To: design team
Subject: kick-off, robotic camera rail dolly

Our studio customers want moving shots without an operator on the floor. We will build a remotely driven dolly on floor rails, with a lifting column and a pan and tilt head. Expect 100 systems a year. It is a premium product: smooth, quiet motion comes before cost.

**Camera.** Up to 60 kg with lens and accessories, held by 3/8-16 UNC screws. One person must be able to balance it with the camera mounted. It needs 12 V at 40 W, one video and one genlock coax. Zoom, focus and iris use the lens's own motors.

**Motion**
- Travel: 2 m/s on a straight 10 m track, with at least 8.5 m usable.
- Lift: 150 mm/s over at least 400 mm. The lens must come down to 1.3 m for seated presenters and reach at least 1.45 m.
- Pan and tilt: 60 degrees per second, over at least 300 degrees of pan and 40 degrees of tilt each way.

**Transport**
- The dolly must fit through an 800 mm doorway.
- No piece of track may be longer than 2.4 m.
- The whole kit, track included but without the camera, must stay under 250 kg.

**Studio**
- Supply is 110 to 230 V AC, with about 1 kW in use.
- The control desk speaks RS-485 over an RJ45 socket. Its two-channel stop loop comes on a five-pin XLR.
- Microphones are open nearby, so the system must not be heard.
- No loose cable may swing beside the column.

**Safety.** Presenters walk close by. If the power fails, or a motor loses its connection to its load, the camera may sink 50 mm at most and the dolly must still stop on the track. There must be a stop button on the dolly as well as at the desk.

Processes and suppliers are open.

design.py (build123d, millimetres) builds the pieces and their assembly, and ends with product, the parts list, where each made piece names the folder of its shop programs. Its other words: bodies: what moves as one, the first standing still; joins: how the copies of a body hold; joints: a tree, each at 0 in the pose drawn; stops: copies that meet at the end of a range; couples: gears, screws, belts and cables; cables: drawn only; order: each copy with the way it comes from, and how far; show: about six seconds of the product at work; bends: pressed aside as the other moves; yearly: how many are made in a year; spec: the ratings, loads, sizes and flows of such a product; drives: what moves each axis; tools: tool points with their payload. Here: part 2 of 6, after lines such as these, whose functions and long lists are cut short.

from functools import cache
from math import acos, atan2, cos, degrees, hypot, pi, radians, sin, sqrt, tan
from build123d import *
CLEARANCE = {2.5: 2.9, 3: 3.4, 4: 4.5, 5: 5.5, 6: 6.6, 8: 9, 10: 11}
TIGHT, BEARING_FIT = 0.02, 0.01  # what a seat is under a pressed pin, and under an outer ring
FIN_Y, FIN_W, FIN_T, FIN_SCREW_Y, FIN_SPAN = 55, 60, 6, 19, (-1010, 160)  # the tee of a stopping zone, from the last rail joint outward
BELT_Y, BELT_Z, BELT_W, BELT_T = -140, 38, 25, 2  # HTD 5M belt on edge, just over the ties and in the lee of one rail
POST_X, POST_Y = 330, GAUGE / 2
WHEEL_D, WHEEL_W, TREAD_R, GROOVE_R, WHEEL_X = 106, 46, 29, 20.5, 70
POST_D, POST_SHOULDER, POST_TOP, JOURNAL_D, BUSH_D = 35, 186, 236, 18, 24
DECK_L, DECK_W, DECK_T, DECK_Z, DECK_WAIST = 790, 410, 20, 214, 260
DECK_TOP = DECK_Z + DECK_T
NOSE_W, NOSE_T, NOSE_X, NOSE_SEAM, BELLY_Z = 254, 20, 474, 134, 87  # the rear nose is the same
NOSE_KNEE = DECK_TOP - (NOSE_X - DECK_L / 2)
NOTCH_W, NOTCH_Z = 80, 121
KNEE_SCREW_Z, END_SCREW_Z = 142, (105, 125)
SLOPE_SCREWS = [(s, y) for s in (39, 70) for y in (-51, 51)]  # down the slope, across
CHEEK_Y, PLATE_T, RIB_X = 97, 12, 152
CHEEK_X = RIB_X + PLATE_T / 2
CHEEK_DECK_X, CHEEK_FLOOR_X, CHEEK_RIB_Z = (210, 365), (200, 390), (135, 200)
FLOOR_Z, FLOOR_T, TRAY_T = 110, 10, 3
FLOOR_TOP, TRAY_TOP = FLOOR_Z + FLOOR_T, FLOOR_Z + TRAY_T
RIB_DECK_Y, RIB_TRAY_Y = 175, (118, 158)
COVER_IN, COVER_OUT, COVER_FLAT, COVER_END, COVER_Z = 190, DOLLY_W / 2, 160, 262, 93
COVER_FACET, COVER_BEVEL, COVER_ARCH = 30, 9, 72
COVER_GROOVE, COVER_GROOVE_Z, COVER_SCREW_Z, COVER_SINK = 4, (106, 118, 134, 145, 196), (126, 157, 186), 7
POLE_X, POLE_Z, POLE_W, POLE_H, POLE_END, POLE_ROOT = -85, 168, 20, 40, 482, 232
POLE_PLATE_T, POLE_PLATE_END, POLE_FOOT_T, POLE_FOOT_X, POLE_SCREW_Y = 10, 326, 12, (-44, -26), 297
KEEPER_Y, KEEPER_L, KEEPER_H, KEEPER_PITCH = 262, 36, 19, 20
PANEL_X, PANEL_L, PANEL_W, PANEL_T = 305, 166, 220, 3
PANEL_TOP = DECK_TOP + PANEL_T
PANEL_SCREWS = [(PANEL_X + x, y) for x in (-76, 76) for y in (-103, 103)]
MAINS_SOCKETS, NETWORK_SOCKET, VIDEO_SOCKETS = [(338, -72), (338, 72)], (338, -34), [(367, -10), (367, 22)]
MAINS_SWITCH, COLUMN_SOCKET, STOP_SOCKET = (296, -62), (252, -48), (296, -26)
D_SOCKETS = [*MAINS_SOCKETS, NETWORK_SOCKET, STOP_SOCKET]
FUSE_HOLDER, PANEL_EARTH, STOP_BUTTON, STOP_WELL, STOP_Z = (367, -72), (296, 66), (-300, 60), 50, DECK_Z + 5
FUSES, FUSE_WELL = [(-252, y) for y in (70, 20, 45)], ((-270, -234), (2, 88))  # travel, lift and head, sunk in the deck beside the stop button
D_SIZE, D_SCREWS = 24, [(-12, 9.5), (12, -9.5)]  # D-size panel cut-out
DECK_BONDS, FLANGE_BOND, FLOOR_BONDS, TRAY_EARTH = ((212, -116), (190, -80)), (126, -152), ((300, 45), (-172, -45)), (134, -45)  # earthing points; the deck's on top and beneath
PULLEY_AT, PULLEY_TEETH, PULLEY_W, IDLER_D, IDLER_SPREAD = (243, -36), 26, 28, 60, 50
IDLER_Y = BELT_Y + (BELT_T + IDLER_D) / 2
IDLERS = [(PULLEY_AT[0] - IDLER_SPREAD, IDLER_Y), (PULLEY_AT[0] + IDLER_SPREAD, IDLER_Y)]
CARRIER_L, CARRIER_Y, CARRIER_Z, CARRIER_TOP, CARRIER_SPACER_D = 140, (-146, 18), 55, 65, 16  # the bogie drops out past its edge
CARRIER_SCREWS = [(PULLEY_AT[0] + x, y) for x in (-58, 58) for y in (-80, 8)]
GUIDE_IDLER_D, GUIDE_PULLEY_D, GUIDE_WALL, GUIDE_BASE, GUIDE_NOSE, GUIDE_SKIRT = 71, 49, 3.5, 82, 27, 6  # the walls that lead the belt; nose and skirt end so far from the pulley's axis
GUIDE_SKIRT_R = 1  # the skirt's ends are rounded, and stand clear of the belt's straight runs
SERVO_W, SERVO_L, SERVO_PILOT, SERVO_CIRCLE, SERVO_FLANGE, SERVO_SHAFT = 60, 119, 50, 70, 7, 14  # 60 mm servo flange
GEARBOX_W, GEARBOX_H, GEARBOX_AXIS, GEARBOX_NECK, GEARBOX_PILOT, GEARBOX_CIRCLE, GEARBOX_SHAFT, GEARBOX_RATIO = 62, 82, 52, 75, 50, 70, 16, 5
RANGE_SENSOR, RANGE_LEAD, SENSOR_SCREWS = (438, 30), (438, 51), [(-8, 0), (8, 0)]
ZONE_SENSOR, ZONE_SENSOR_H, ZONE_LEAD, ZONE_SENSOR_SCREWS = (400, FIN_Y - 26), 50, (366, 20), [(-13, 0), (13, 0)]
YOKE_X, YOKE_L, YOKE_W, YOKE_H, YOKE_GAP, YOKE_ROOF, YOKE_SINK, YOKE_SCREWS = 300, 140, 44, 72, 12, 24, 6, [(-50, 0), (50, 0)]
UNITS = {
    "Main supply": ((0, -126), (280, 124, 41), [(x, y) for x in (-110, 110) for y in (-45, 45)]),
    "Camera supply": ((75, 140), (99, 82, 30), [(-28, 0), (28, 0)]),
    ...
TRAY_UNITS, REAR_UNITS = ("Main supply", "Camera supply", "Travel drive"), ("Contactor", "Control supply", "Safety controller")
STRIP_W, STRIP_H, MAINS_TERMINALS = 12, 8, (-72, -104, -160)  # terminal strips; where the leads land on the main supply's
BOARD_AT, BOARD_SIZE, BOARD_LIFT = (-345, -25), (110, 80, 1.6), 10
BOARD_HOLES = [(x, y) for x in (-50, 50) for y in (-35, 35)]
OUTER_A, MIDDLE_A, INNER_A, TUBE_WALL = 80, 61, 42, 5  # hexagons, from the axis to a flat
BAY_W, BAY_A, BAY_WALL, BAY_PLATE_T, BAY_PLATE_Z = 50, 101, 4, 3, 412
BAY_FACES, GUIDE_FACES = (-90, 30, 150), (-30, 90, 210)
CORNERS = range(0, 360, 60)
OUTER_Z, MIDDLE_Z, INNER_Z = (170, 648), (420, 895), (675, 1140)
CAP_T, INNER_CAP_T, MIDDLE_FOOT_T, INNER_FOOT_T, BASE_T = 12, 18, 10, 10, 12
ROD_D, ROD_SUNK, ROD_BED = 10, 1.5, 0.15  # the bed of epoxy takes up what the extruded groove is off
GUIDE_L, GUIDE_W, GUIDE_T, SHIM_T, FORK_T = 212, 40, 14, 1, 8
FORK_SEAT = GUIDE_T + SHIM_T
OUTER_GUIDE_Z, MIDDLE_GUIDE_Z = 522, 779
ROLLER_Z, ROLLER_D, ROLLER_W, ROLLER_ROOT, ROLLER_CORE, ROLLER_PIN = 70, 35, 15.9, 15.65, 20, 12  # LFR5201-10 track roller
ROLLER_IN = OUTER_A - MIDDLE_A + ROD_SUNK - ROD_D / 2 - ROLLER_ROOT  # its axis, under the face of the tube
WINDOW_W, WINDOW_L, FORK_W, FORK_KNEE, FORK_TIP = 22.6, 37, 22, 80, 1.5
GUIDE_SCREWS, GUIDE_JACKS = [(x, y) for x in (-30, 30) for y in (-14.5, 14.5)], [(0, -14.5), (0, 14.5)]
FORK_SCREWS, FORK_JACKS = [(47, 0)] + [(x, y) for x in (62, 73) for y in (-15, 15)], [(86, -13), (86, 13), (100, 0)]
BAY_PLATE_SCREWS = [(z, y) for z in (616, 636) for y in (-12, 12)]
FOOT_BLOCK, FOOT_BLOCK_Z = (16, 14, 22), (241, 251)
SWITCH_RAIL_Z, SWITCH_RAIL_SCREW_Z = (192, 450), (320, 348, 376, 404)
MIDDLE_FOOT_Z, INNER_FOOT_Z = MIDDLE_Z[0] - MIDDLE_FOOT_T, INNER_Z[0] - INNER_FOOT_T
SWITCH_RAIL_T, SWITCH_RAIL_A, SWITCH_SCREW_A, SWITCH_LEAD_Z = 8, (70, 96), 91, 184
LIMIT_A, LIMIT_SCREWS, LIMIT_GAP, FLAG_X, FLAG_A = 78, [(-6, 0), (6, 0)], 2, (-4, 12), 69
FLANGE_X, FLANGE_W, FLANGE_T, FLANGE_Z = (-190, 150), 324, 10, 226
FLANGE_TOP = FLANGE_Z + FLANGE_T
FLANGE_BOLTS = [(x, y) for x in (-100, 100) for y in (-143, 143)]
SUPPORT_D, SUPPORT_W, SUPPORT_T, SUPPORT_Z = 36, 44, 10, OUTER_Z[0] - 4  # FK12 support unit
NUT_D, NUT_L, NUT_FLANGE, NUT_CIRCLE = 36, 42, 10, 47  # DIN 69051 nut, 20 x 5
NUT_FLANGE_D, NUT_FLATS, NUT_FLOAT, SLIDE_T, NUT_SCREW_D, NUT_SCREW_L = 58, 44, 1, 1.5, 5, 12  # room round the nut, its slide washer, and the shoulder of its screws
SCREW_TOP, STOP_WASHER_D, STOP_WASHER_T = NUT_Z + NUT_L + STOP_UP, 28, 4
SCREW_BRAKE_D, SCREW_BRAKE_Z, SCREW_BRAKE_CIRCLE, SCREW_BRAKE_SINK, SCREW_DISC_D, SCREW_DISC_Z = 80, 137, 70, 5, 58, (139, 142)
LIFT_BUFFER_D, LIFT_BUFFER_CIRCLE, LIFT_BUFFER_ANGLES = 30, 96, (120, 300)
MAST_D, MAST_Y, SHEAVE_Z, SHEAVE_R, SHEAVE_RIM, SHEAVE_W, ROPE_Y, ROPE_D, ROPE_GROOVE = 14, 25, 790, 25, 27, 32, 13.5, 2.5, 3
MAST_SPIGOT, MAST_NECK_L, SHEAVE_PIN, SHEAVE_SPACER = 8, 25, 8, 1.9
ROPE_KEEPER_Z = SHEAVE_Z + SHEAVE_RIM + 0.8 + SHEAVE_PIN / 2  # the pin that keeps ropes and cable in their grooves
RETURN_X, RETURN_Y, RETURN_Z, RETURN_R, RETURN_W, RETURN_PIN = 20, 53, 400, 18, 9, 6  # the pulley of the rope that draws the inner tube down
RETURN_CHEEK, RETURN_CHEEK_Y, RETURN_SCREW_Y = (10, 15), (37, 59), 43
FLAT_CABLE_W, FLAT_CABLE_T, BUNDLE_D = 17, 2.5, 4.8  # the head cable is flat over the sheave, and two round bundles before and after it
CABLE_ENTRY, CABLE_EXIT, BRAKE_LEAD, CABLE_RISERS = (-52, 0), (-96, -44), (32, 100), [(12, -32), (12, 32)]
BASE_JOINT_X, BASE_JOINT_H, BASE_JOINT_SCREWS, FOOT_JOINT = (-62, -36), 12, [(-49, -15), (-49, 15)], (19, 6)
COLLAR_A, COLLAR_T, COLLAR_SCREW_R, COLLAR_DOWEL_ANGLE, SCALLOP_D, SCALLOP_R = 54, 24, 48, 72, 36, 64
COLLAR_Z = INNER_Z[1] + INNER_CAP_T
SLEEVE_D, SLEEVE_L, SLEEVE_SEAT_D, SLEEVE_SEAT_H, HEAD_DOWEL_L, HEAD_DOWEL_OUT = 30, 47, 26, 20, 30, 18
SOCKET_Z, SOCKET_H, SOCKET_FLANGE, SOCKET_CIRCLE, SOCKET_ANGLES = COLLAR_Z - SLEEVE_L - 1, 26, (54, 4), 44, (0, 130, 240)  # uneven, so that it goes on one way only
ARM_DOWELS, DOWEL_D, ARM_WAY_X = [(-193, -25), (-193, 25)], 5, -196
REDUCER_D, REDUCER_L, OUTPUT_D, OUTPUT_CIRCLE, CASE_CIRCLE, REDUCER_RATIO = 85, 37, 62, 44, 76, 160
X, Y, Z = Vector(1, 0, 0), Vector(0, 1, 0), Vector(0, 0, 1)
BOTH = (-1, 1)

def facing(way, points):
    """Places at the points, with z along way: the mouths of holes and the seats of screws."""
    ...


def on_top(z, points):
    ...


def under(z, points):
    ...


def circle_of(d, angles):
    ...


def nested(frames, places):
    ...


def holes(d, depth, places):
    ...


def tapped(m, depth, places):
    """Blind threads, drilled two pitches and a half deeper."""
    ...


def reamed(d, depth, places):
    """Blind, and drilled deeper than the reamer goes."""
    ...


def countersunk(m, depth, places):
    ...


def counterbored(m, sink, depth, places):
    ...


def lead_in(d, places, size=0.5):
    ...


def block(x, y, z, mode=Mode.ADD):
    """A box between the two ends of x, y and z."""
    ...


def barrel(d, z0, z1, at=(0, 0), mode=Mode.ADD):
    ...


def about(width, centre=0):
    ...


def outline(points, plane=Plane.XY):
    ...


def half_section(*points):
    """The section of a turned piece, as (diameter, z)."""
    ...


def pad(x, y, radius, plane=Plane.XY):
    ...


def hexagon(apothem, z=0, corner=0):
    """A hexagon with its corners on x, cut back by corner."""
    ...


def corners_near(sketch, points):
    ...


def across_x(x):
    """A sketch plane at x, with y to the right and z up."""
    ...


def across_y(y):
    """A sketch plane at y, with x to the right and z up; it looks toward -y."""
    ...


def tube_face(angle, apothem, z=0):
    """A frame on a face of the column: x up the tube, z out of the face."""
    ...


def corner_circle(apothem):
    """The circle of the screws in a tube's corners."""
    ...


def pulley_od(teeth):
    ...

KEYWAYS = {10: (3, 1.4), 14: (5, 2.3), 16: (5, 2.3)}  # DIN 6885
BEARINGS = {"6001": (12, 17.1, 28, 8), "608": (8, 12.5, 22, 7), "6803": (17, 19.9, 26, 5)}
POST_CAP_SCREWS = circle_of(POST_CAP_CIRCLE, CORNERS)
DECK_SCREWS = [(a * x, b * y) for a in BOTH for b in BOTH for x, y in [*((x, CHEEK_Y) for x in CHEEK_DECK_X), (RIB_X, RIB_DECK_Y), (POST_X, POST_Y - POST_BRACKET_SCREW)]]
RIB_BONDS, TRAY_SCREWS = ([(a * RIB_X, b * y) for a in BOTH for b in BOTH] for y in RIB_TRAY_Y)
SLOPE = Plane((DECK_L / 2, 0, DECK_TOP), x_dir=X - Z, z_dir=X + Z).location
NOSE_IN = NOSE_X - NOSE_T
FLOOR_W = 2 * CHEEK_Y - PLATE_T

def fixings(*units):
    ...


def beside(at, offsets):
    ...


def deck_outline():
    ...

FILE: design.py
def make_deck():
    posts = [(a * POST_X, b * POST_Y) for a in BOTH for b in BOTH]
    with BuildPart() as deck:
        extrude(Pos(0, 0, DECK_Z) * deck_outline(), DECK_T, dir=Z)
        extrude(pad((FLANGE_X[0] - 0.5, FLANGE_X[1] + 0.5), about(FLANGE_W + 1), 12.5, Plane.XY.offset(FLANGE_Z)), DECK_T, mode=Mode.SUBTRACT)  # column recess
        extrude(pad((12 - RIB_X, 116), about(232), 10, Plane.XY.offset(DECK_Z)), DECK_T, mode=Mode.SUBTRACT)
        extrude(pad((FLANGE_X[0] + 8, 0), about(FLOOR_W - 4), 10, Plane.XY.offset(DECK_Z)), DECK_T, mode=Mode.SUBTRACT)
        extrude(pad(about(PANEL_L - 18, PANEL_X), about(FLOOR_W - 4), 10, Plane.XY.offset(DECK_Z)), DECK_T, mode=Mode.SUBTRACT)
        holes(BUSH_D, DECK_T, on_top(DECK_TOP, posts))
        holes(CLEARANCE[4], DECK_T, on_top(DECK_TOP, [at for post in posts for at in beside(post, POST_CAP_SCREWS)]))
        countersunk(6, DECK_T, on_top(DECK_TOP, DECK_SCREWS))
        holes(8, FLANGE_Z - DECK_Z, on_top(FLANGE_Z, FLANGE_BOLTS))
        tapped(4, 9, on_top(DECK_TOP, PANEL_SCREWS))
        tapped(5, 10, on_top(DECK_TOP, DECK_BONDS[:1]) + under(DECK_Z, DECK_BONDS[1:]))
        holes(22.5, DECK_T, on_top(DECK_TOP, [STOP_BUTTON]))
        holes(STOP_WELL, DECK_TOP - STOP_Z, on_top(DECK_TOP, [STOP_BUTTON]))
        extrude(pad(*FUSE_WELL, 12, Plane.XY.offset(STOP_Z)), DECK_T, mode=Mode.SUBTRACT)
        holes(12.5, DECK_T, on_top(DECK_TOP, FUSES))
    return deck.part


def make_nose_cheek():
    run = DECK_L / 2 + DECK_TOP - NOSE_T * sqrt(2) - 0.5  # x + z along its sloping edge
    with BuildPart() as cheek:
        extrude(outline([(CHEEK_X, BELLY_Z), (NOSE_IN, BELLY_Z), (NOSE_IN, run - NOSE_IN), (run - DECK_Z, DECK_Z), (CHEEK_X, DECK_Z)], Plane.XZ), PLATE_T / 2, both=True)
        holes(CLEARANCE[5], PLATE_T, facing(Y, [(x, PLATE_T / 2, FLOOR_Z + FLOOR_T / 2) for x in CHEEK_FLOOR_X]))
        holes(8, PLATE_T, facing(Y, [(408, PLATE_T / 2, 157)]))  # vent
        tapped(6, 12, on_top(DECK_Z, [(x, 0) for x in CHEEK_DECK_X]))
        tapped(5, 12, facing(X, [(NOSE_IN, 0, z) for z in (*END_SCREW_Z, KNEE_SCREW_Z)]))
        tapped(5, 10, facing(-X, [(CHEEK_X, 0, z) for z in CHEEK_RIB_Z]))
    return cheek.part


def make_cover_rib():
    """Shuts the bay of the supplies against the wheel."""
    with BuildPart() as rib:
        block(about(PLATE_T), (FLOOR_W / 2, COVER_IN), (TRAY_TOP, DECK_Z))
        holes(CLEARANCE[5], PLATE_T, facing(X, [(PLATE_T / 2, CHEEK_Y, z) for z in CHEEK_RIB_Z]))
        tapped(6, 12, on_top(DECK_Z, [(0, RIB_DECK_Y)]))
        tapped(5, 12, facing(Y, [(0, COVER_IN, z) for z in COVER_SCREW_Z]))
        tapped(5, 11, under(TRAY_TOP, [(0, y) for y in RIB_TRAY_Y]))
    return rib.part


def nose_slope_section():
    """In x and z."""
    drop = NOSE_T * sqrt(2)
    with BuildSketch() as section:
        add(outline([(DECK_L / 2, DECK_TOP), (DECK_L / 2, DECK_TOP - drop), (NOSE_IN, NOSE_KNEE + NOSE_T - drop), (NOSE_IN, NOSE_SEAM), (NOSE_X, NOSE_SEAM), (NOSE_X, NOSE_KNEE)]))
        fillet(corners_near(section, [(NOSE_X, NOSE_KNEE)]), 4)
        fillet(corners_near(section, [(DECK_L / 2, DECK_TOP), (NOSE_X, NOSE_SEAM)]), 0.8)
    return section.sketch


def make_nose_slope():
    with BuildPart() as slope:
        extrude(across_y(NOSE_W / 2) * nose_slope_section(), NOSE_W, dir=-Y)
        countersunk(5, NOSE_T, nested([SLOPE], on_top(0, SLOPE_SCREWS)))
        countersunk(5, NOSE_T, facing(X, [(NOSE_X, y, KNEE_SCREW_Z) for y in (-CHEEK_Y, 0, CHEEK_Y)]))
    return slope.part


def make_end_plate():
    """The range sensor looks out through the notch."""
    with BuildPart() as plate:
        block((NOSE_IN, NOSE_X), about(NOSE_W), (BELLY_Z, NOSE_SEAM))
        extrude(pad(about(NOTCH_W), (BELLY_Z - 10, NOTCH_Z), 5, across_x(NOSE_IN)), NOSE_T, mode=Mode.SUBTRACT)
        countersunk(5, NOSE_T, facing(X, [(NOSE_X, side * CHEEK_Y, z) for side in BOTH for z in END_SCREW_Z]))
    return plate.part


def make_side_cover():
    """The cover on the -y side."""
    face = -COVER_OUT
    with BuildPart() as cover:
        with BuildSketch(across_y(-COVER_IN)):
            add(outline([(-COVER_END, COVER_Z), (COVER_END, COVER_Z), (COVER_END, DECK_Z), (-COVER_END, DECK_Z)]))
            with Locations((WHEEL_X - POST_X, COVER_Z), (POST_X - WHEEL_X, COVER_Z)):
                Circle(COVER_ARCH, mode=Mode.SUBTRACT)
        extrude(amount=COVER_OUT - COVER_IN)
        for side in BOTH:
            extrude(outline([(side * COVER_FLAT, face), (side * COVER_END, face), (side * COVER_END, face + COVER_FACET)]), DECK_Z, dir=Z, mode=Mode.SUBTRACT)
        extrude(outline([(face, DECK_Z), (face, DECK_Z - COVER_BEVEL), (face + COVER_FACET, DECK_Z)], Plane.YZ), COVER_END, both=True, mode=Mode.SUBTRACT)
        for z in COVER_GROOVE_Z:
            block(about(2 * COVER_END), (face, face + COVER_GROOVE), about(COVER_GROOVE, z), Mode.SUBTRACT)
        extrude(pad(about(2 * RIB_X - 24), (TRAY_TOP + 2, DECK_Z - 12), 10, across_y(-COVER_IN)), 25, mode=Mode.SUBTRACT)
        counterbored(5, COVER_SINK, COVER_OUT - COVER_IN, facing(-Y, [(side * RIB_X, face, z) for side in BOTH for z in COVER_SCREW_Z]))
        holes(6, COVER_OUT - COVER_IN, facing(-Y, [(x, face, POLE_Z) for x in POLE_FOOT_X]))
    return cover.part


def floor_plate(end):
    """The floor of a nose, with the threads for the screws in the cheeks, for its magnet yoke and its two sensors, and holes for their leads."""
    block((end * (CHEEK_X + 2), end * (NOSE_IN - 1)), about(FLOOR_W), (FLOOR_Z, FLOOR_TOP))
    for side in BOTH:
        tapped(5, 10, facing(Y * side, [(end * x, side * FLOOR_W / 2, FLOOR_Z + FLOOR_T / 2) for x in CHEEK_FLOOR_X]))
    holes(4, FLOOR_T, on_top(FLOOR_TOP, beside((end * RANGE_SENSOR[0], RANGE_SENSOR[1]), SENSOR_SCREWS)))
    holes(4, FLOOR_T, on_top(FLOOR_TOP, beside((end * ZONE_SENSOR[0], ZONE_SENSOR[1]), ZONE_SENSOR_SCREWS)))
    holes(5, FLOOR_T, on_top(FLOOR_TOP, beside((end * YOKE_X, FIN_Y), YOKE_SCREWS)))
    holes(9, FLOOR_T, on_top(FLOOR_TOP, [(end * x, y) for x, y in (RANGE_LEAD, ZONE_LEAD)]))


def make_drive_plate():
    """Gearbox and motor stand in its opening, with 2 mm all round."""
    (x, y), room = PULLEY_AT, GEARBOX_W + 4
    end = x + GEARBOX_NECK + SERVO_L + 2
    with BuildPart() as plate:
        floor_plate(1)
        extrude(pad((x - room / 2, end), about(room, y), 4, Plane.XY.offset(FLOOR_Z)), FLOOR_T, mode=Mode.SUBTRACT)
        extrude(pad((end - 40, end), (y, y + room / 2 + 5), 2, Plane.XY.offset(FLOOR_Z)), FLOOR_T, mode=Mode.SUBTRACT)  # the motor's sockets
        holes(CLEARANCE[6], FLOOR_T, on_top(FLOOR_TOP, CARRIER_SCREWS))
        holes(5, FLOOR_T, on_top(FLOOR_TOP, FLOOR_BONDS[:1]))
        countersunk(4, FLOOR_T, under(FLOOR_Z, fixings("Mains filter")))
    return plate.part


def make_drive_carrier():
    """The wedge and the shroud under it lead the belt's end round idlers and pulley when it is pushed in, cover the nips, and keep a slack belt at the pulley."""
    (x, y), bottom, thickness = PULLEY_AT, BELT_Z - PULLEY_W / 2, CARRIER_TOP - CARRIER_Z
    shroud = GUIDE_PULLEY_D / 2 + GUIDE_WALL
    with BuildPart() as carrier:
        extrude(pad(about(CARRIER_L, x), CARRIER_Y, 3, Plane.XY.offset(CARRIER_Z)), thickness)
        with BuildSketch(Plane.XY.offset(bottom)):
            with Locations((x, CARRIER_Y[0])):
                Rectangle(GUIDE_BASE, IDLER_Y - CARRIER_Y[0], align=(Align.CENTER, Align.MIN))
            add(pad(about(2 * IDLER_SPREAD - GUIDE_IDLER_D, x), (CARRIER_Y[0], y - GUIDE_NOSE), 8))
            with Locations(*IDLERS):
                Circle(GUIDE_IDLER_D / 2, mode=Mode.SUBTRACT)
        extrude(amount=CARRIER_Z - bottom)
        with BuildSketch(Plane.XY.offset(bottom)) as guard:
            with Locations(PULLEY_AT):
                Circle(shroud)
                Circle(GUIDE_PULLEY_D / 2, mode=Mode.SUBTRACT)
            with Locations((x, y - GUIDE_SKIRT)):
                Rectangle(2 * shroud, shroud, align=(Align.CENTER, Align.MAX), mode=Mode.SUBTRACT)
            fillet(guard.vertices().group_by(Axis.Y)[0], GUIDE_SKIRT_R)
        extrude(amount=CARRIER_Z - bottom)
        holes(GEARBOX_PILOT + 0.3, 4, on_top(CARRIER_TOP, [PULLEY_AT]))
        holes(GEARBOX_SHAFT + 8, thickness, on_top(CARRIER_TOP, [PULLEY_AT]))
        countersunk(5, thickness, under(CARRIER_Z, beside(PULLEY_AT, GEARBOX_SCREWS)))
        holes(CLEARANCE[10], thickness, on_top(CARRIER_TOP, IDLERS))
        holes(6, thickness, on_top(CARRIER_TOP, CARRIER_SCREWS))
        holes(6, 2 * GUIDE_WALL, facing(Y, [(x, y + shroud, BELT_Z)]))  # for the pulley's set screw
    return carrier.part


def make_board_plate():
    with BuildPart() as plate:
        floor_plate(-1)
        holes(3, FLOOR_T, on_top(FLOOR_TOP, beside(BOARD_AT, BOARD_HOLES)))
        holes(5, FLOOR_T, on_top(FLOOR_TOP, FLOOR_BONDS[1:]))
        countersunk(4, FLOOR_T, under(FLOOR_Z, fixings(*REAR_UNITS)))
    return plate.part


def make_tray():
    with BuildPart() as tray:
        extrude(pad(about(2 * CHEEK_X - 1), about(2 * COVER_IN - 1), 4, Plane.XY.offset(FLOOR_Z)), TRAY_T)
        holes(CLEARANCE[5], TRAY_T, on_top(TRAY_TOP, [*RIB_BONDS, *TRAY_SCREWS, TRAY_EARTH]))
        holes(CLEARANCE[4], TRAY_T, on_top(TRAY_TOP, fixings(*TRAY_UNITS)))
        with BuildSketch(Plane.XY.offset(FLOOR_Z)):
            with Locations((80, 0)):
                with GridLocations(14, 0, 7, 1):
                    SlotOverall(100, 5, rotation=90)
        extrude(amount=TRAY_T, mode=Mode.SUBTRACT)  # air inlet
    return tray.part


def make_connector_panel():
    with BuildPart() as panel:
        extrude(pad(about(PANEL_L, PANEL_X), about(PANEL_W), 6, Plane.XY.offset(DECK_TOP)), PANEL_T)
        holes(CLEARANCE[4], PANEL_T, on_top(PANEL_TOP, PANEL_SCREWS))
        holes(D_SIZE, PANEL_T, on_top(PANEL_TOP, D_SOCKETS))
        holes(3, PANEL_T, on_top(PANEL_TOP, [at for socket in D_SOCKETS for at in beside(socket, D_SCREWS)]))
        holes(CLEARANCE[5], PANEL_T, on_top(PANEL_TOP, [PANEL_EARTH]))
        holes(12.5, PANEL_T, on_top(PANEL_TOP, [*VIDEO_SOCKETS, FUSE_HOLDER]))
        holes(22.5, PANEL_T, on_top(PANEL_TOP, [MAINS_SWITCH, COLUMN_SOCKET]))
    return panel.part


POLE_PLATE_X = POLE_X + POLE_W / 2
KEEPER_SCREWS = [(-KEEPER_Y + k * KEEPER_PITCH / 2, POLE_Z + side * (POLE_H + KEEPER_H) / 2) for side in BOTH for k in BOTH]
POLE_FOOT_SCREWS = [(-COVER_OUT - POLE_FOOT_T / 2, POLE_Z + side * 11) for side in BOTH]
POLE_BOLTS = [(-POLE_SCREW_Y, POLE_Z)]


def drag_pole_section():
    """A 20 x 40 profile with 5 mm slots for cable ties, in x and z."""
    with BuildSketch() as section:
        RectangleRounded(POLE_W, POLE_H, 1.5)
        slots = [Pos(side * POLE_W / 2, z) * Rot(0, 0, 90 * side) for side in BOTH for z in (-10, 10)] + [Pos(0, side * POLE_H / 2) * Rot(0, 0, 90 + 90 * side) for side in BOTH]
        with Locations(*slots):
            add(outline([(-2.5, -1), (2.5, -1), (2.5, 1.8), (5, 1.8), (5, 3.2), (2.5, 5.8), (-2.5, 5.8), (-5, 3.2), (-5, 1.8), (-2.5, 1.8)]), mode=Mode.SUBTRACT)
        with Locations((0, -10), (0, 10)):
            Circle(2.1, mode=Mode.SUBTRACT)
    return section.sketch


def make_drag_pole():
    with BuildPart() as pole:
        extrude(across_y(-POLE_ROOT - 10) * drag_pole_section(), POLE_END - POLE_ROOT - 10, dir=-Y)
        holes(6, POLE_W, facing(X, [(POLE_W / 2, -POLE_SCREW_Y, 0)]))
    return pole.part


def make_pole_plate():
    with BuildPart() as plate:
        with BuildSketch(across_x(POLE_PLATE_X)) as cross:
            with Locations((-(COVER_OUT + POLE_PLATE_END) / 2, POLE_Z)):
                Rectangle(POLE_PLATE_END - COVER_OUT, POLE_H + 2)
            with Locations((-(COVER_OUT + KEEPER_Y + KEEPER_L / 2) / 2, POLE_Z)):
                Rectangle(KEEPER_Y + KEEPER_L / 2 - COVER_OUT, POLE_H + 2 * KEEPER_H)
            fillet([v for v in cross.vertices() if v.X < -COVER_OUT - 1], 3)
        extrude(amount=POLE_PLATE_T)
        countersunk(5, POLE_PLATE_T, facing(X, [(POLE_PLATE_X + POLE_PLATE_T, y, z) for y, z in KEEPER_SCREWS]))
        countersunk(6, POLE_PLATE_T, facing(X, [(POLE_PLATE_X + POLE_PLATE_T, y, z) for y, z in POLE_BOLTS]))
        holes(CLEARANCE[5], POLE_PLATE_T, facing(-X, [(POLE_PLATE_X, y, z) for y, z in POLE_FOOT_SCREWS]))
    return plate.part


def make_pole_foot():
    root = POLE_PLATE_X + POLE_PLATE_T
    with BuildPart() as foot:
        block((root, root + 50), (-COVER_OUT - POLE_FOOT_T, -COVER_OUT), about(POLE_H, POLE_Z))
        countersunk(6, POLE_FOOT_T, facing(-Y, [(x, -COVER_OUT - POLE_FOOT_T, POLE_Z) for x in POLE_FOOT_X]))
        tapped(5, 12, facing(-X, [(root, y, z) for y, z in POLE_FOOT_SCREWS]))
    return foot.part


def make_pole_keeper():
    with BuildPart() as keeper:
        extrude(pad(about(KEEPER_L), about(KEEPER_H), 2, Plane.YZ), POLE_W / 2, both=True)
        holes(5, POLE_W, facing(X, [(POLE_W / 2, k * KEEPER_PITCH / 2, 0) for k in BOTH]))
    return keeper.part


def make_motion_board():
    with BuildPart() as board:
        extrude(pad(about(BOARD_SIZE[0]), about(BOARD_SIZE[1]), 2), BOARD_SIZE[2])
        holes(3.2, BOARD_SIZE[2], on_top(BOARD_SIZE[2], BOARD_HOLES))
    return board.part


# ---------------------------------------------------------------- Bought drive parts and electrics
SERVO_SCREWS = circle_of(SERVO_CIRCLE, range(45, 360, 90))
GEARBOX_SCREWS = circle_of(GEARBOX_CIRCLE, range(45, 360, 90))
GEARBOX_INPUT = Plane((-GEARBOX_NECK, 0, GEARBOX_AXIS), x_dir=Z, z_dir=-X).location


def make_servo_case():
    """z = 0 is the flange; the shaft points to -z and the sockets to +y."""
    with BuildPart() as case:
        extrude(pad(about(SERVO_W), about(SERVO_W), 4), SERVO_L)
        for x, y in SERVO_SCREWS:
            block(about(13, 1.04 * x), about(13, 1.04 * y), (SERVO_FLANGE, SERVO_L), Mode.SUBTRACT)
        barrel(SERVO_PILOT, -3, 0)
        block(about(22), (SERVO_W / 2, SERVO_W / 2 + 6), (SERVO_L - 36, SERVO_L - 4))
        barrel(SERVO_SHAFT + 0.1, -3, 60, mode=Mode.SUBTRACT)
        holes(CLEARANCE[5], SERVO_FLANGE, on_top(SERVO_FLANGE, SERVO_SCREWS))
    return case.part


def make_keyed_shaft(d, z, key):
    with BuildPart() as shaft:
        barrel(d, *z)
        block((0, d / 2 + 2), about(5), key)
    return shaft.part


def make_gearbox_case():
    with BuildPart() as case:
        extrude(pad(about(GEARBOX_W), about(GEARBOX_W), 5), GEARBOX_H)
        extrude(pad(about(SERVO_W), about(SERVO_W, GEARBOX_AXIS), 4, across_x(-GEARBOX_NECK)), GEARBOX_NECK - 25)
        barrel(GEARBOX_PILOT, -3, 0)
        barrel(GEARBOX_SHAFT + 0.1, -3, GEARBOX_AXIS + 8, mode=Mode.SUBTRACT)
        barrel(36.1, 5.98, 24.02, mode=Mode.SUBTRACT)
        holes(SERVO_PILOT, 4, [GEARBOX_INPUT])
        holes(26.1, GEARBOX_NECK - 8, [GEARBOX_INPUT])
        holes(5, 12, nested([GEARBOX_INPUT], on_top(0, SERVO_SCREWS)))
        holes(5, 12, under(0, GEARBOX_SCREWS))
    return case.part


def make_gearbox_output():
    """The planet carrier with its keyed shaft."""
    with BuildPart() as carrier:
        add(make_keyed_shaft(GEARBOX_SHAFT, (-41, GEARBOX_AXIS + 7), (-39, -14)))
        barrel(36, 6, 24)
    return carrier.part


def make_gearbox_input():
    with BuildPart() as hub:
        barrel(26, 8.5 - GEARBOX_NECK, -5)
        barrel(SERVO_SHAFT, -32, 0, mode=Mode.SUBTRACT)
        block((0, SERVO_SHAFT / 2 + 2.3), about(5), (-32, 0), Mode.SUBTRACT)
    return hub.part


def make_pulley(teeth, bore, width, flanges=BOTH):
    """An HTD 5M pulley with a keyway and a set screw's thread; the screw ends below the floor of the grooves."""
    od = pulley_od(teeth)
    with BuildPart() as pulley:
        with BuildSketch():
            Circle(od / 2)
            with PolarLocations(od / 2 - 0.6, teeth):
                Circle(1.55, mode=Mode.SUBTRACT)
        extrude(amount=width / 2, both=True)
        for side in flanges:
            barrel(od + 5, *about(1, side * (width - 1) / 2))
        barrel(bore, *about(width), mode=Mode.SUBTRACT)
        key, depth = KEYWAYS[bore]
        block((0, bore / 2 + depth), about(key), about(width), Mode.SUBTRACT)
        holes(4, od / 2, facing(-X, [(-od / 2, 0, 0)]))
    return pulley.part


def make_idler_sleeve():
    """The threaded axle, with the bearings' inner rings."""
    end, top = PULLEY_W / 2, CARRIER_Z - BELT_Z
    with BuildPart() as sleeve:
        revolve(half_section((10, -end), (20, -end), (20, -9.98), (28, -9.98), (28, 9.98), (20, 9.98), (20, end + 0.5), (26, end + 0.5), (26, top), (10, top)), Axis.Z)
    return sleeve.part


def make_idler_pulley():
    """Large enough to bend the belt's steel cords backward; its flanges hold the belt at the pulley's height."""
    end, rim = PULLEY_W / 2, IDLER_D + 6
    with BuildPart() as idler:
        revolve(half_section((20.1, -end), (rim, -end), (rim, 1 - end), (IDLER_D, 1 - end), (IDLER_D, end - 1), (rim, end - 1), (rim, end), (20.1, end), (20.1, 10), (28.1, 10), (28.1, -10), (20.1, -10)), Axis.Z)
    return idler.part


def make_magnet_yoke():
    """Hangs from z = 0 astride the brake fin, with 3 mm of air on either side."""
    with BuildPart() as yoke:
        extrude(pad(about(YOKE_L), about(YOKE_W), 3), -YOKE_H)
        block(about(YOKE_L), about(YOKE_GAP), (-YOKE_H, -YOKE_ROOF), Mode.SUBTRACT)
        counterbored(5, YOKE_SINK, YOKE_ROOF, under(-YOKE_ROOF, YOKE_SCREWS))
    return yoke.part


def make_earth_lug():
    """A ring terminal with a tab on either side."""
    with BuildPart() as lug:
        with BuildSketch():
            Circle(5)
            Rectangle(32, 5)
            Circle(2.65, mode=Mode.SUBTRACT)
        extrude(amount=0.8)
    return lug.part


def make_unit(name):
    """A cased supply, drive or switch, with M4 threads in its base and a terminal strip at either end of its top."""
    _, (length, width, height), fixing = UNITS[name]
    with BuildPart() as unit:
        extrude(pad(about(length), about(width), 2), height)
        for side in BOTH:
            block(about(STRIP_W, side * (length - STRIP_W) / 2), about(width), (height - STRIP_H, height), Mode.SUBTRACT)
        holes(4, 9, under(0, fixing))
    return unit.part


def make_terminal_cover():
    """In the frame of the main supply: it shuts in the mains strip, and the sheathed leads fill its three holes."""
    (_, middle), (length, width, height), _ = UNITS["Main supply"]
    x = (length - STRIP_W) / 2
    with BuildPart() as cover:
        block(about(STRIP_W, x), about(width), (height - STRIP_H, height))
        block(about(STRIP_W - 2, x), about(width - 2), (height - STRIP_H, height - 1), Mode.SUBTRACT)
        holes(8.4, 1, on_top(height, [(x, y - middle) for y in MAINS_TERMINALS]))
    return cover.part


def make_braking_resistor():
    """In the frame of the slope, against its inside."""
    with BuildPart() as resistor:
        block((31, 78), about(120), (-NOSE_T - 15, -NOSE_T))
        holes(5, 12, on_top(-NOSE_T, SLOPE_SCREWS))
    return resistor.part


def make_range_sensor():
    with BuildPart() as sensor:
        block((-14, 14), about(16), (-22, 0))
        holes(6, 1, facing(X, [(14, 0, -11)]))
        holes(CLEARANCE[4], 22, on_top(0, SENSOR_SCREWS))
    return sensor.part


def make_zone_sensor():
    """Looks sideways at the brake fin, ahead of the magnet yoke."""
    with BuildPart() as sensor:
        extrude(pad(about(40), about(26), 2), -ZONE_SENSOR_H)
        counterbored(4, ZONE_SENSOR_H - 12, ZONE_SENSOR_H, under(-ZONE_SENSOR_H, ZONE_SENSOR_SCREWS))
    return sensor.part


def make_d_socket(height):
    with BuildPart() as socket:
        extrude(pad(about(31), about(26), 3.5), 2.5)
        barrel(D_SIZE - 0.4, -24, height)
        holes(16, 16, on_top(height, [(0, 0)]))
        holes(CLEARANCE[3], 2.5, on_top(2.5, D_SCREWS))
    return socket.part


def make_panel_fitting(thread, below, *steps):
    """A socket, switch, button or fuse holder with a threaded body; steps are (diameter, top) from the panel up."""
    with BuildPart() as fitting:
        barrel(thread, -below, 0)
        for (d, top), (_, bottom) in zip(steps, [(0, 0), *steps]):
            barrel(d, bottom, top)
    return fitting.part


def make_drive_fuse():
    """A holder whose cap unscrews from above, flush with the deck."""
    return make_panel_fitting(12, 38, (16, 3), (13, 15))


def make_column_plug():
    """Its coupling ring screws on the socket's M22 x 1 nose."""
    with BuildPart() as plug:
        revolve(half_section((22, 4), (29, 4), (29, 20), (26, 21), (26, 42), (23, 43), (23, 54), (0, 54), (0, 14), (22, 14)), Axis.Z)
        for z in range(24, 42, 4):
            revolve(half_section((24.5, z), (27, z), (27, z + 1.2), (24.5, z + 1.2)), Axis.Z, mode=Mode.SUBTRACT)
        extrude(hexagon(11.5, 54), 11)
        revolve(half_section((0, 65), (22, 65), (19, 69), (13, 71), (0, 71)), Axis.Z)
    return plug.part


# ================================================================ Column
OUTER_GUIDES = [tube_face(angle, OUTER_A, OUTER_GUIDE_Z) for angle in GUIDE_FACES]
MIDDLE_GUIDES = [tube_face(angle, MIDDLE_A, MIDDLE_GUIDE_Z) for angle in BAY_FACES]
BAYS = [tube_face(angle, BAY_A) for angle in BAY_FACES]
NUT_SCREWS = circle_of(NUT_CIRCLE, range(45, 360, 90))
SUPPORT_SCREWS = circle_of(SUPPORT_W, range(45, 360, 90))
MASTS = [(0, -MAST_Y), (0, MAST_Y)]
LIFT_BUFFERS = circle_of(LIFT_BUFFER_CIRCLE, LIFT_BUFFER_ANGLES)
SCREW_BRAKE_SCREWS = circle_of(SCREW_BRAKE_CIRCLE, CORNERS[::2])
BASE_ROPES, FOOT_ROPES = ([(x, side * ROPE_Y) for side in BOTH] for x in (-SHEAVE_R, SHEAVE_R))
RETURN_FOOT, RETURN_CAP = ((RETURN_X, RETURN_Y + side * RETURN_R) for side in BOTH)

RETURN_CHEEKS = [(RETURN_X + side * (RETURN_W + RETURN_CHEEK[0]) / 2, 0) for side in BOTH]
RETURN_SCREWS = [(x, RETURN_SCREW_Y) for x, _ in RETURN_CHEEKS]
SWITCH_RAIL_X = BAY_W / 2 - BAY_WALL
COLLAR_SCREWS = circle_of(2 * COLLAR_SCREW_R, GUIDE_FACES)
OUTPUT_SCREWS = circle_of(OUTPUT_CIRCLE, CORNERS)
SOCKET_SPACERS = circle_of(SOCKET_CIRCLE, SOCKET_ANGLES)
COLLAR_DOWEL, OUTPUT_DOWEL = circle_of(2 * COLLAR_SCREW_R, [COLLAR_DOWEL_ANGLE]), circle_of(OUTPUT_CIRCLE, [90])


def corner_screws(apothem, step=1):
    return circle_of(corner_circle(apothem), CORNERS[::step])


def bay_outline(apothem, reach, width, radius):
    """A hexagon with the three bays."""
    with BuildSketch() as plan:
        add(hexagon(apothem))
        with PolarLocations(0, 3, BAY_FACES[0]):
            Rectangle(reach, width, align=(Align.MIN, Align.CENTER))
        fillet(plan.vertices(), radius)
    return plan.sketch


def outer_tube_section():
    with BuildSketch() as section:
        add(bay_outline(OUTER_A, BAY_A, BAY_W, 2))
        add(bay_outline(OUTER_A - TUBE_WALL, BAY_A - BAY_WALL, BAY_W - 2 * BAY_WALL, 0.8), mode=Mode.SUBTRACT)
        with Locations(*corner_screws(OUTER_A)):
            Circle(5.5)
        fillet([v for v in section.vertices() if any(abs((Vector(*at) - Vector(v)).length - 5.5) < 0.01 for at in corner_screws(OUTER_A))], 1.5)
        with PolarLocations(OUTER_A, 3, BAY_FACES[0]):
            with Locations(*[(0, side * y) for side in BOTH for y in (31, 38)]):
                Circle(1.3, mode=Mode.SUBTRACT)  # flutes
    return section.sketch


def sliding_tube_section(apothem, rod_faces, corner):
    """Three grooves close a little over the guide rods, which a jig holds straight and 120 degrees apart while they are bedded in."""
    rods = circle_of(2 * (apothem - ROD_SUNK), rod_faces)
    with BuildSketch() as section:
        add(hexagon(apothem - TUBE_WALL + (apothem == INNER_A)))
        with Locations(*corner_screws(apothem)):
            Circle(5.5, mode=Mode.SUBTRACT)
        with Locations(*rods):
            Circle(7.5, mode=Mode.SUBTRACT)
        room = fillet([v for v in section.vertices() if any(abs((Vector(*at) - Vector(v)).length - 5.5) < 0.01 for at in corner_screws(apothem))], 1)
        add(hexagon(apothem, 0, corner))
        add(room, mode=Mode.SUBTRACT)
        with Locations(*rods):
            Circle(ROD_D / 2 + ROD_BED, mode=Mode.SUBTRACT)
    return section.sketch


def middle_tube_section():
    return sliding_tube_section(MIDDLE_A, GUIDE_FACES, 2)


def inner_tube_section():
    return sliding_tube_section(INNER_A, BAY_FACES, 4)


def guide_seats(guides):
    """The windows for the roller forks, and the threads of the guides."""
    for guide in guides:
        for side in BOTH:
            extrude(guide * pad(about(WINDOW_L, side * ROLLER_Z), about(WINDOW_W), 3.5), -TUBE_WALL, mode=Mode.SUBTRACT)
    holes(4, TUBE_WALL, nested(guides, on_top(0, GUIDE_SCREWS + [(side * x, y) for side in BOTH for x, y in FORK_SCREWS])))


def make_outer_tube():
    with BuildPart() as tube:
        extrude(Pos(0, 0, OUTER_Z[0]) * outer_tube_section(), OUTER_Z[1] - OUTER_Z[0], dir=Z)
        guide_seats(OUTER_GUIDES)
        tapped(5, 15, on_top(OUTER_Z[1], corner_screws(OUTER_A)) + under(OUTER_Z[0], corner_screws(OUTER_A)))
        holes(3, BAY_WALL, nested(BAYS, on_top(0, BAY_PLATE_SCREWS)))
        holes(20, BAY_WALL, nested(BAYS, on_top(0, [(OUTER_GUIDE_Z, 0)])))  # for greasing the middle guides
        holes(4, BAY_WALL, nested(BAYS[:2], on_top(0, [(z, 0) for z in FOOT_BLOCK_Z])))
        countersunk(4, BAY_WALL, facing(X, [(BAY_W / 2, -SWITCH_SCREW_A, z) for z in SWITCH_RAIL_SCREW_Z]))
        holes(9.5, BAY_WALL, nested(BAYS[:1], on_top(0, [(SWITCH_LEAD_Z, 0)])))  # limit switch leads
    return tube.part


def make_middle_tube():
    with BuildPart() as tube:
        extrude(Pos(0, 0, MIDDLE_Z[0]) * middle_tube_section(), MIDDLE_Z[1] - MIDDLE_Z[0], dir=Z)
        guide_seats(MIDDLE_GUIDES)
        tapped(5, 12, on_top(MIDDLE_Z[1], corner_screws(MIDDLE_A)) + under(MIDDLE_Z[0], corner_screws(MIDDLE_A)))
    return tube.part


def make_inner_tube():
    with BuildPart() as tube:
        extrude(Pos(0, 0, INNER_Z[0]) * inner_tube_section(), INNER_Z[1] - INNER_Z[0], dir=Z)
        tapped(5, 15, on_top(INNER_Z[1], corner_screws(INNER_A)) + under(INNER_Z[0], corner_screws(INNER_A, 2)))
    return tube.part


def make_guide_rod(z):
    with BuildPart() as rod:
        barrel(ROD_D, 0, z[1] - z[0] - 0.5)
    return rod.part


def make_middle_guide_rod():
    return make_guide_rod(MIDDLE_Z)


def make_inner_guide_rod():
    return make_guide_rod(INNER_Z)


def make_guide_plate():
    """x up the tube, z out of its face."""
    with BuildPart() as plate:
        with BuildSketch():
            SlotOverall(GUIDE_L, GUIDE_W)
        extrude(amount=GUIDE_T)
        with BuildSketch(Plane.XY.offset(GUIDE_T)):
            SlotOverall(80, 9)
        extrude(amount=-8, mode=Mode.SUBTRACT)
        for side in BOTH:
            extrude(pad(about(WINDOW_L, side * ROLLER_Z), about(WINDOW_W), 3.5), GUIDE_T, mode=Mode.SUBTRACT)
        countersunk(4, GUIDE_T, on_top(GUIDE_T, GUIDE_SCREWS))
        holes(5, GUIDE_T, on_top(GUIDE_T, GUIDE_JACKS))  # M5, for jacking screws
        holes(CLEARANCE[4], GUIDE_T, on_top(GUIDE_T, [(side * x, y) for side in BOTH for x, y in FORK_SCREWS]))
    return plate.part


def fork_outline(z):
    with BuildSketch(Plane.XY.offset(z)) as shield:
        add(outline([(40, -4), (56, -GUIDE_W / 2), ((GUIDE_L - GUIDE_W) / 2, -GUIDE_W / 2), ((GUIDE_L - GUIDE_W) / 2, GUIDE_W / 2), (56, GUIDE_W / 2), (40, 4)]))
        fillet([v for v in shield.vertices() if v.X < 60], 4)
        with Locations(((GUIDE_L - GUIDE_W) / 2, 0)):
            Circle(GUIDE_W / 2)
    return shield.sketch


def make_fork_shim():
    """Sets its roller's preload. Shims are ground in 0.02 steps from 0.4 to 1.9, which covers what the two extrusions are off, and one of 1 is drawn.

    With the tube held plumb and central, the fork is stood on three jacking screws until its roller touches; the gap is gauged, and the shim is taken 0.02 thinner
    """
    with BuildPart() as shim:
        extrude(fork_outline(GUIDE_T), SHIM_T, dir=Z)
        extrude(pad(about(WINDOW_L, ROLLER_Z), about(WINDOW_W), 3.5), FORK_SEAT, mode=Mode.SUBTRACT)
        holes(CLEARANCE[4], SHIM_T, on_top(FORK_SEAT, FORK_SCREWS))
    return shim.part


def make_roller_fork():
    """In the frame of its guide plate. The pin is tight in both lugs and in the roller's inner ring, which so cannot shift under the pan's torque."""
    top, tip, heel, slot = FORK_SEAT + FORK_T, GUIDE_L / 2, -ROLLER_IN - 9, ROLLER_W + 0.1
    with BuildPart() as fork:
        extrude(fork_outline(FORK_SEAT), FORK_T, dir=Z)
        extrude(outline([(FORK_KNEE, top), (tip, top), (tip, FORK_SEAT + FORK_TIP)], Plane.XZ), GUIDE_W, both=True, mode=Mode.SUBTRACT)
        extrude(pad(about(WINDOW_L - 8, ROLLER_Z), about(FORK_W), 2, Plane.XY.offset(heel)), FORK_SEAT - heel)
        block(about(WINDOW_L, ROLLER_Z), about(slot), (heel, FORK_SEAT), Mode.SUBTRACT)
        extrude(pad(about(WINDOW_L - 6, ROLLER_Z), about(slot), 5.5, Plane.XY.offset(FORK_SEAT)), ROLLER_D / 2 - ROLLER_IN + 1 - FORK_SEAT, mode=Mode.SUBTRACT)
        holes(ROLLER_PIN - TIGHT, FORK_W, facing(Y, [(ROLLER_Z, FORK_W / 2, -ROLLER_IN)]))
        countersunk(4, FORK_T, on_top(top, FORK_SCREWS))
        holes(4, FORK_T, on_top(top, FORK_JACKS))  # M4, for jacking screws
    return fork.part


def make_roller_tyre():
    bore, side = ROLLER_CORE / 2 + 0.05, ROLLER_W / 2 - 0.3
    with BuildPart() as tyre:
        with BuildSketch(Plane.XZ):
            add(outline([(bore, -side), (ROLLER_D / 2, -side), (ROLLER_D / 2, side), (bore, side)]))
            with Locations((ROLLER_ROOT + ROD_D / 2 + 0.1, 0)):
                Circle(ROD_D / 2 + 0.1, mode=Mode.SUBTRACT)
        revolve(axis=Axis.Z)
    return tyre.part


def make_bay_plate():
    with BuildPart() as plate:
        extrude(pad((BAY_PLATE_Z, OUTER_Z[1] - 0.5), about(BAY_W - 2), 1.5), BAY_PLATE_T)
        countersunk(3, BAY_PLATE_T, on_top(BAY_PLATE_T, BAY_PLATE_SCREWS))
    return plate.part


def make_foot_block():
    """In the frame of a bay; it stands on the column flange."""
    depth, width, height = FOOT_BLOCK
    with BuildPart() as foot:
        with BuildSketch() as face:
            add(outline([(FLANGE_TOP, -width / 2), (FLANGE_TOP + height, -width / 2), (FLANGE_TOP + height, width / 2), (FLANGE_TOP, width / 2)]))
            fillet(face.vertices().group_by(Axis.X)[-1], 5)
        extrude(amount=depth, dir=Z)
        countersunk(4, depth, on_top(depth, [(z, 0) for z in FOOT_BLOCK_Z]))
    return foot.part


def make_outer_cap():
    with BuildPart() as cap:
        extrude(Pos(0, 0, OUTER_Z[1]) * bay_outline(OUTER_A + 3, BAY_A + 6, BAY_W + 6, 5), CAP_T, dir=Z)
        extrude(Pos(0, 0, OUTER_Z[1]) * bay_outline(MIDDLE_A + 5, MIDDLE_A + FORK_SEAT + FORK_T + 2, GUIDE_W + 4, 3), CAP_T, dir=Z, mode=Mode.SUBTRACT)
        countersunk(5, CAP_T, on_top(OUTER_Z[1] + CAP_T, corner_screws(OUTER_A)))
        holes(CLEARANCE[5], CAP_T, on_top(OUTER_Z[1] + CAP_T, [RETURN_CAP]))
    return cap.part


def make_middle_cap():
    with BuildPart() as cap:
        extrude(hexagon(MIDDLE_A + 1.5, MIDDLE_Z[1], 2), CAP_T)
        for at in circle_of(2 * (MIDDLE_A - ROD_SUNK), GUIDE_FACES):
            barrel(ROD_D + 3, MIDDLE_Z[1], MIDDLE_Z[1] + CAP_T, at)  # over the ends of the rods
        extrude(hexagon(INNER_A + 1.5, MIDDLE_Z[1], 3), CAP_T, mode=Mode.SUBTRACT)
        holes(ROD_D + 3, CAP_T, on_top(MIDDLE_Z[1] + CAP_T, circle_of(2 * (INNER_A - ROD_SUNK), BAY_FACES)))
        countersunk(5, CAP_T, on_top(MIDDLE_Z[1] + CAP_T, corner_screws(MIDDLE_A)))
    return cap.part


def make_inner_cap():
    """The bore centres the head by its sleeve and the dowel clocks it, before its plug meets the socket that floats beneath."""
    with BuildPart() as cap:
        extrude(hexagon(COLLAR_A, INNER_Z[1], 16), INNER_CAP_T)
        holes(SCALLOP_D, INNER_CAP_T, on_top(COLLAR_Z, circle_of(2 * SCALLOP_R, BAY_FACES)))
        holes(SLEEVE_D, INNER_CAP_T, on_top(COLLAR_Z, [(0, 0)]))
        lead_in(SLEEVE_D, on_top(COLLAR_Z, [(0, 0)]))
        tapped(4, 8, under(INNER_Z[1], SOCKET_SPACERS))
        countersunk(5, INNER_CAP_T, on_top(COLLAR_Z, corner_screws(INNER_A)))
        holes(CLEARANCE[6], INNER_CAP_T, on_top(COLLAR_Z, COLLAR_SCREWS))
        reamed(DOWEL_D - TIGHT, HEAD_DOWEL_L - HEAD_DOWEL_OUT, on_top(COLLAR_Z, COLLAR_DOWEL))
    return cap.part


def make_middle_foot():
    """Its flag stands out into a bay, and is all that the two limit switches see."""
    with BuildPart() as foot:
        extrude(hexagon(MIDDLE_A, MIDDLE_FOOT_Z, 2), MIDDLE_FOOT_T)
        extrude(pad(FLAG_X, (-FLAG_A, 0), 2, Plane.XY.offset(MIDDLE_FOOT_Z)), MIDDLE_FOOT_T)
        holes(NUT_D + 2 * NUT_FLOAT, MIDDLE_FOOT_T, on_top(MIDDLE_Z[0], [(0, 0)]))
        extrude(pad((-SHEAVE_R - 8, 3 - SHEAVE_R), about(2 * ROPE_Y + 9), 3, Plane.XY.offset(MIDDLE_FOOT_Z)), MIDDLE_FOOT_T, mode=Mode.SUBTRACT)  # ropes and cable
        extrude(pad(about(RETURN_W, RETURN_X), (RETURN_FOOT[1] - 5, RETURN_CAP[1]), 3, Plane.XY.offset(MIDDLE_FOOT_Z)), MIDDLE_FOOT_T, mode=Mode.SUBTRACT)  # return pulley
        holes(4, MIDDLE_FOOT_T, on_top(MIDDLE_Z[0], NUT_SCREWS))
        holes(5, MIDDLE_FOOT_T, on_top(MIDDLE_Z[0], RETURN_SCREWS))
        holes(MAST_SPIGOT, MIDDLE_FOOT_T, on_top(MIDDLE_Z[0], MASTS))
        countersunk(5, MIDDLE_FOOT_T, under(MIDDLE_FOOT_Z, corner_screws(MIDDLE_A)))
    return foot.part


def nut_flange_outline():
    with BuildSketch() as plan:
        Circle(NUT_FLANGE_D / 2)
        Rectangle(NUT_FLATS, NUT_FLANGE_D + 2, mode=Mode.INTERSECT)
    return plan.sketch


def make_slide_washer():
    """Greased. The stage stands on it, so that the ball nut finds the screw's axis, 0.8 mm either way, wherever the rollers set the tube."""
    with BuildPart() as washer:
        extrude(nut_flange_outline(), SLIDE_T)
        holes(NUT_D + 0.3, SLIDE_T, on_top(SLIDE_T, [(0, 0)]))
        holes(7, SLIDE_T, on_top(SLIDE_T, NUT_SCREWS))
    return washer.part


def make_return_cheek():
    """Two carry the return pulley's pin, and the rope draws them against the middle foot."""
    width, height = RETURN_CHEEK
    with BuildPart() as cheek:
        block(about(width), RETURN_CHEEK_Y, (MIDDLE_FOOT_Z - height, MIDDLE_FOOT_Z))
        holes(CLEARANCE[5], height, on_top(MIDDLE_FOOT_Z, [(0, RETURN_SCREW_Y)]))
        holes(RETURN_PIN - TIGHT, width, facing(X, [(width / 2, RETURN_Y, RETURN_Z)]))
    return cheek.part


def foot_joint_outline(over, z):
    with BuildSketch(Plane.XY.offset(z)) as plan:
        with Locations((SHEAVE_R, 0)):
            SlotOverall(FOOT_JOINT[0] + over, FOOT_JOINT[1] + over, rotation=90)
    return plan.sketch


def make_inner_foot():
    """The lift ropes' studs pass freely through it, so that their nuts are set without twisting the ropes."""
    with BuildPart() as foot:
        extrude(hexagon(INNER_A, INNER_FOOT_Z, 4), INNER_FOOT_T)
        holes(STOP_WASHER_D + 2, INNER_FOOT_T, on_top(INNER_Z[0], [(0, 0)]))
        holes(MAST_D + 2, INNER_FOOT_T, on_top(INNER_Z[0], MASTS))
        extrude(pad((-SHEAVE_R - 6, -12), about(2 * ROPE_Y + 9), 3, Plane.XY.offset(INNER_FOOT_Z)), INNER_FOOT_T, mode=Mode.SUBTRACT)  # ropes and cable
        extrude(foot_joint_outline(0, INNER_FOOT_Z), INNER_FOOT_T, mode=Mode.SUBTRACT)
        holes(7, INNER_FOOT_T, on_top(INNER_Z[0], CABLE_RISERS))
        holes(CLEARANCE[5], INNER_FOOT_T, on_top(INNER_Z[0], FOOT_ROPES))
        holes(5, INNER_FOOT_T, on_top(INNER_Z[0], [RETURN_FOOT]))
        countersunk(5, INNER_FOOT_T, under(INNER_FOOT_Z, corner_screws(INNER_A, 2)))
    return foot.part


def make_mast_rod():
    seat, spigot, end, top = MIDDLE_Z[0], MAST_SPIGOT - 0.03, MIDDLE_FOOT_Z + 0.5, SHEAVE_Z + 41
    neck, step = MAST_D - 2 * NUT_FLOAT, seat + MAST_NECK_L  # beside the ball nut
    with BuildPart() as rod:
        revolve(half_section((0, end), (spigot - 1, end), (spigot, end + 0.5), (spigot, seat), (neck, seat), (neck, step), (MAST_D, step + 1), (MAST_D, top), (0, top)), Axis.Z)
        holes(SHEAVE_PIN - TIGHT, MAST_D, facing(Y, [(0, MAST_D / 2, z) for z in (SHEAVE_Z, ROPE_KEEPER_Z)]))
    return rod.part


def make_sheave():
    """A rope in each outer groove; the flat head cable lies between them, on a radius of ten times its thickness."""
    seat, width, rim = BEARINGS["608"][2] - BEARING_FIT, BEARINGS["608"][3], SHEAVE_RIM
    end = SHEAVE_W / 2
    with BuildPart() as sheave:
        with BuildSketch(Plane.XZ):
            add(outline([(seat / 2 + 0.5, -end), (rim, -end), (rim, end), (seat / 2 + 0.5, end), (seat / 2, end - 0.5), (seat / 2, end - width), (9, end - width), (9, width - end), (seat / 2, width - end), (seat / 2, 0.5 - end)]))
            with Locations(*[(SHEAVE_R + (ROPE_GROOVE - ROPE_D) / 2, side * ROPE_Y) for side in BOTH]):
                Circle(ROPE_GROOVE / 2, mode=Mode.SUBTRACT)
                Rectangle(4, ROPE_GROOVE, align=(Align.MIN, Align.CENTER), mode=Mode.SUBTRACT)
            with Locations((SHEAVE_R - FLAT_CABLE_T / 2, 0)):
                Rectangle(4, FLAT_CABLE_W + 1, align=(Align.MIN, Align.CENTER), mode=Mode.SUBTRACT)
        revolve(axis=Axis.Z)
    return sheave.part
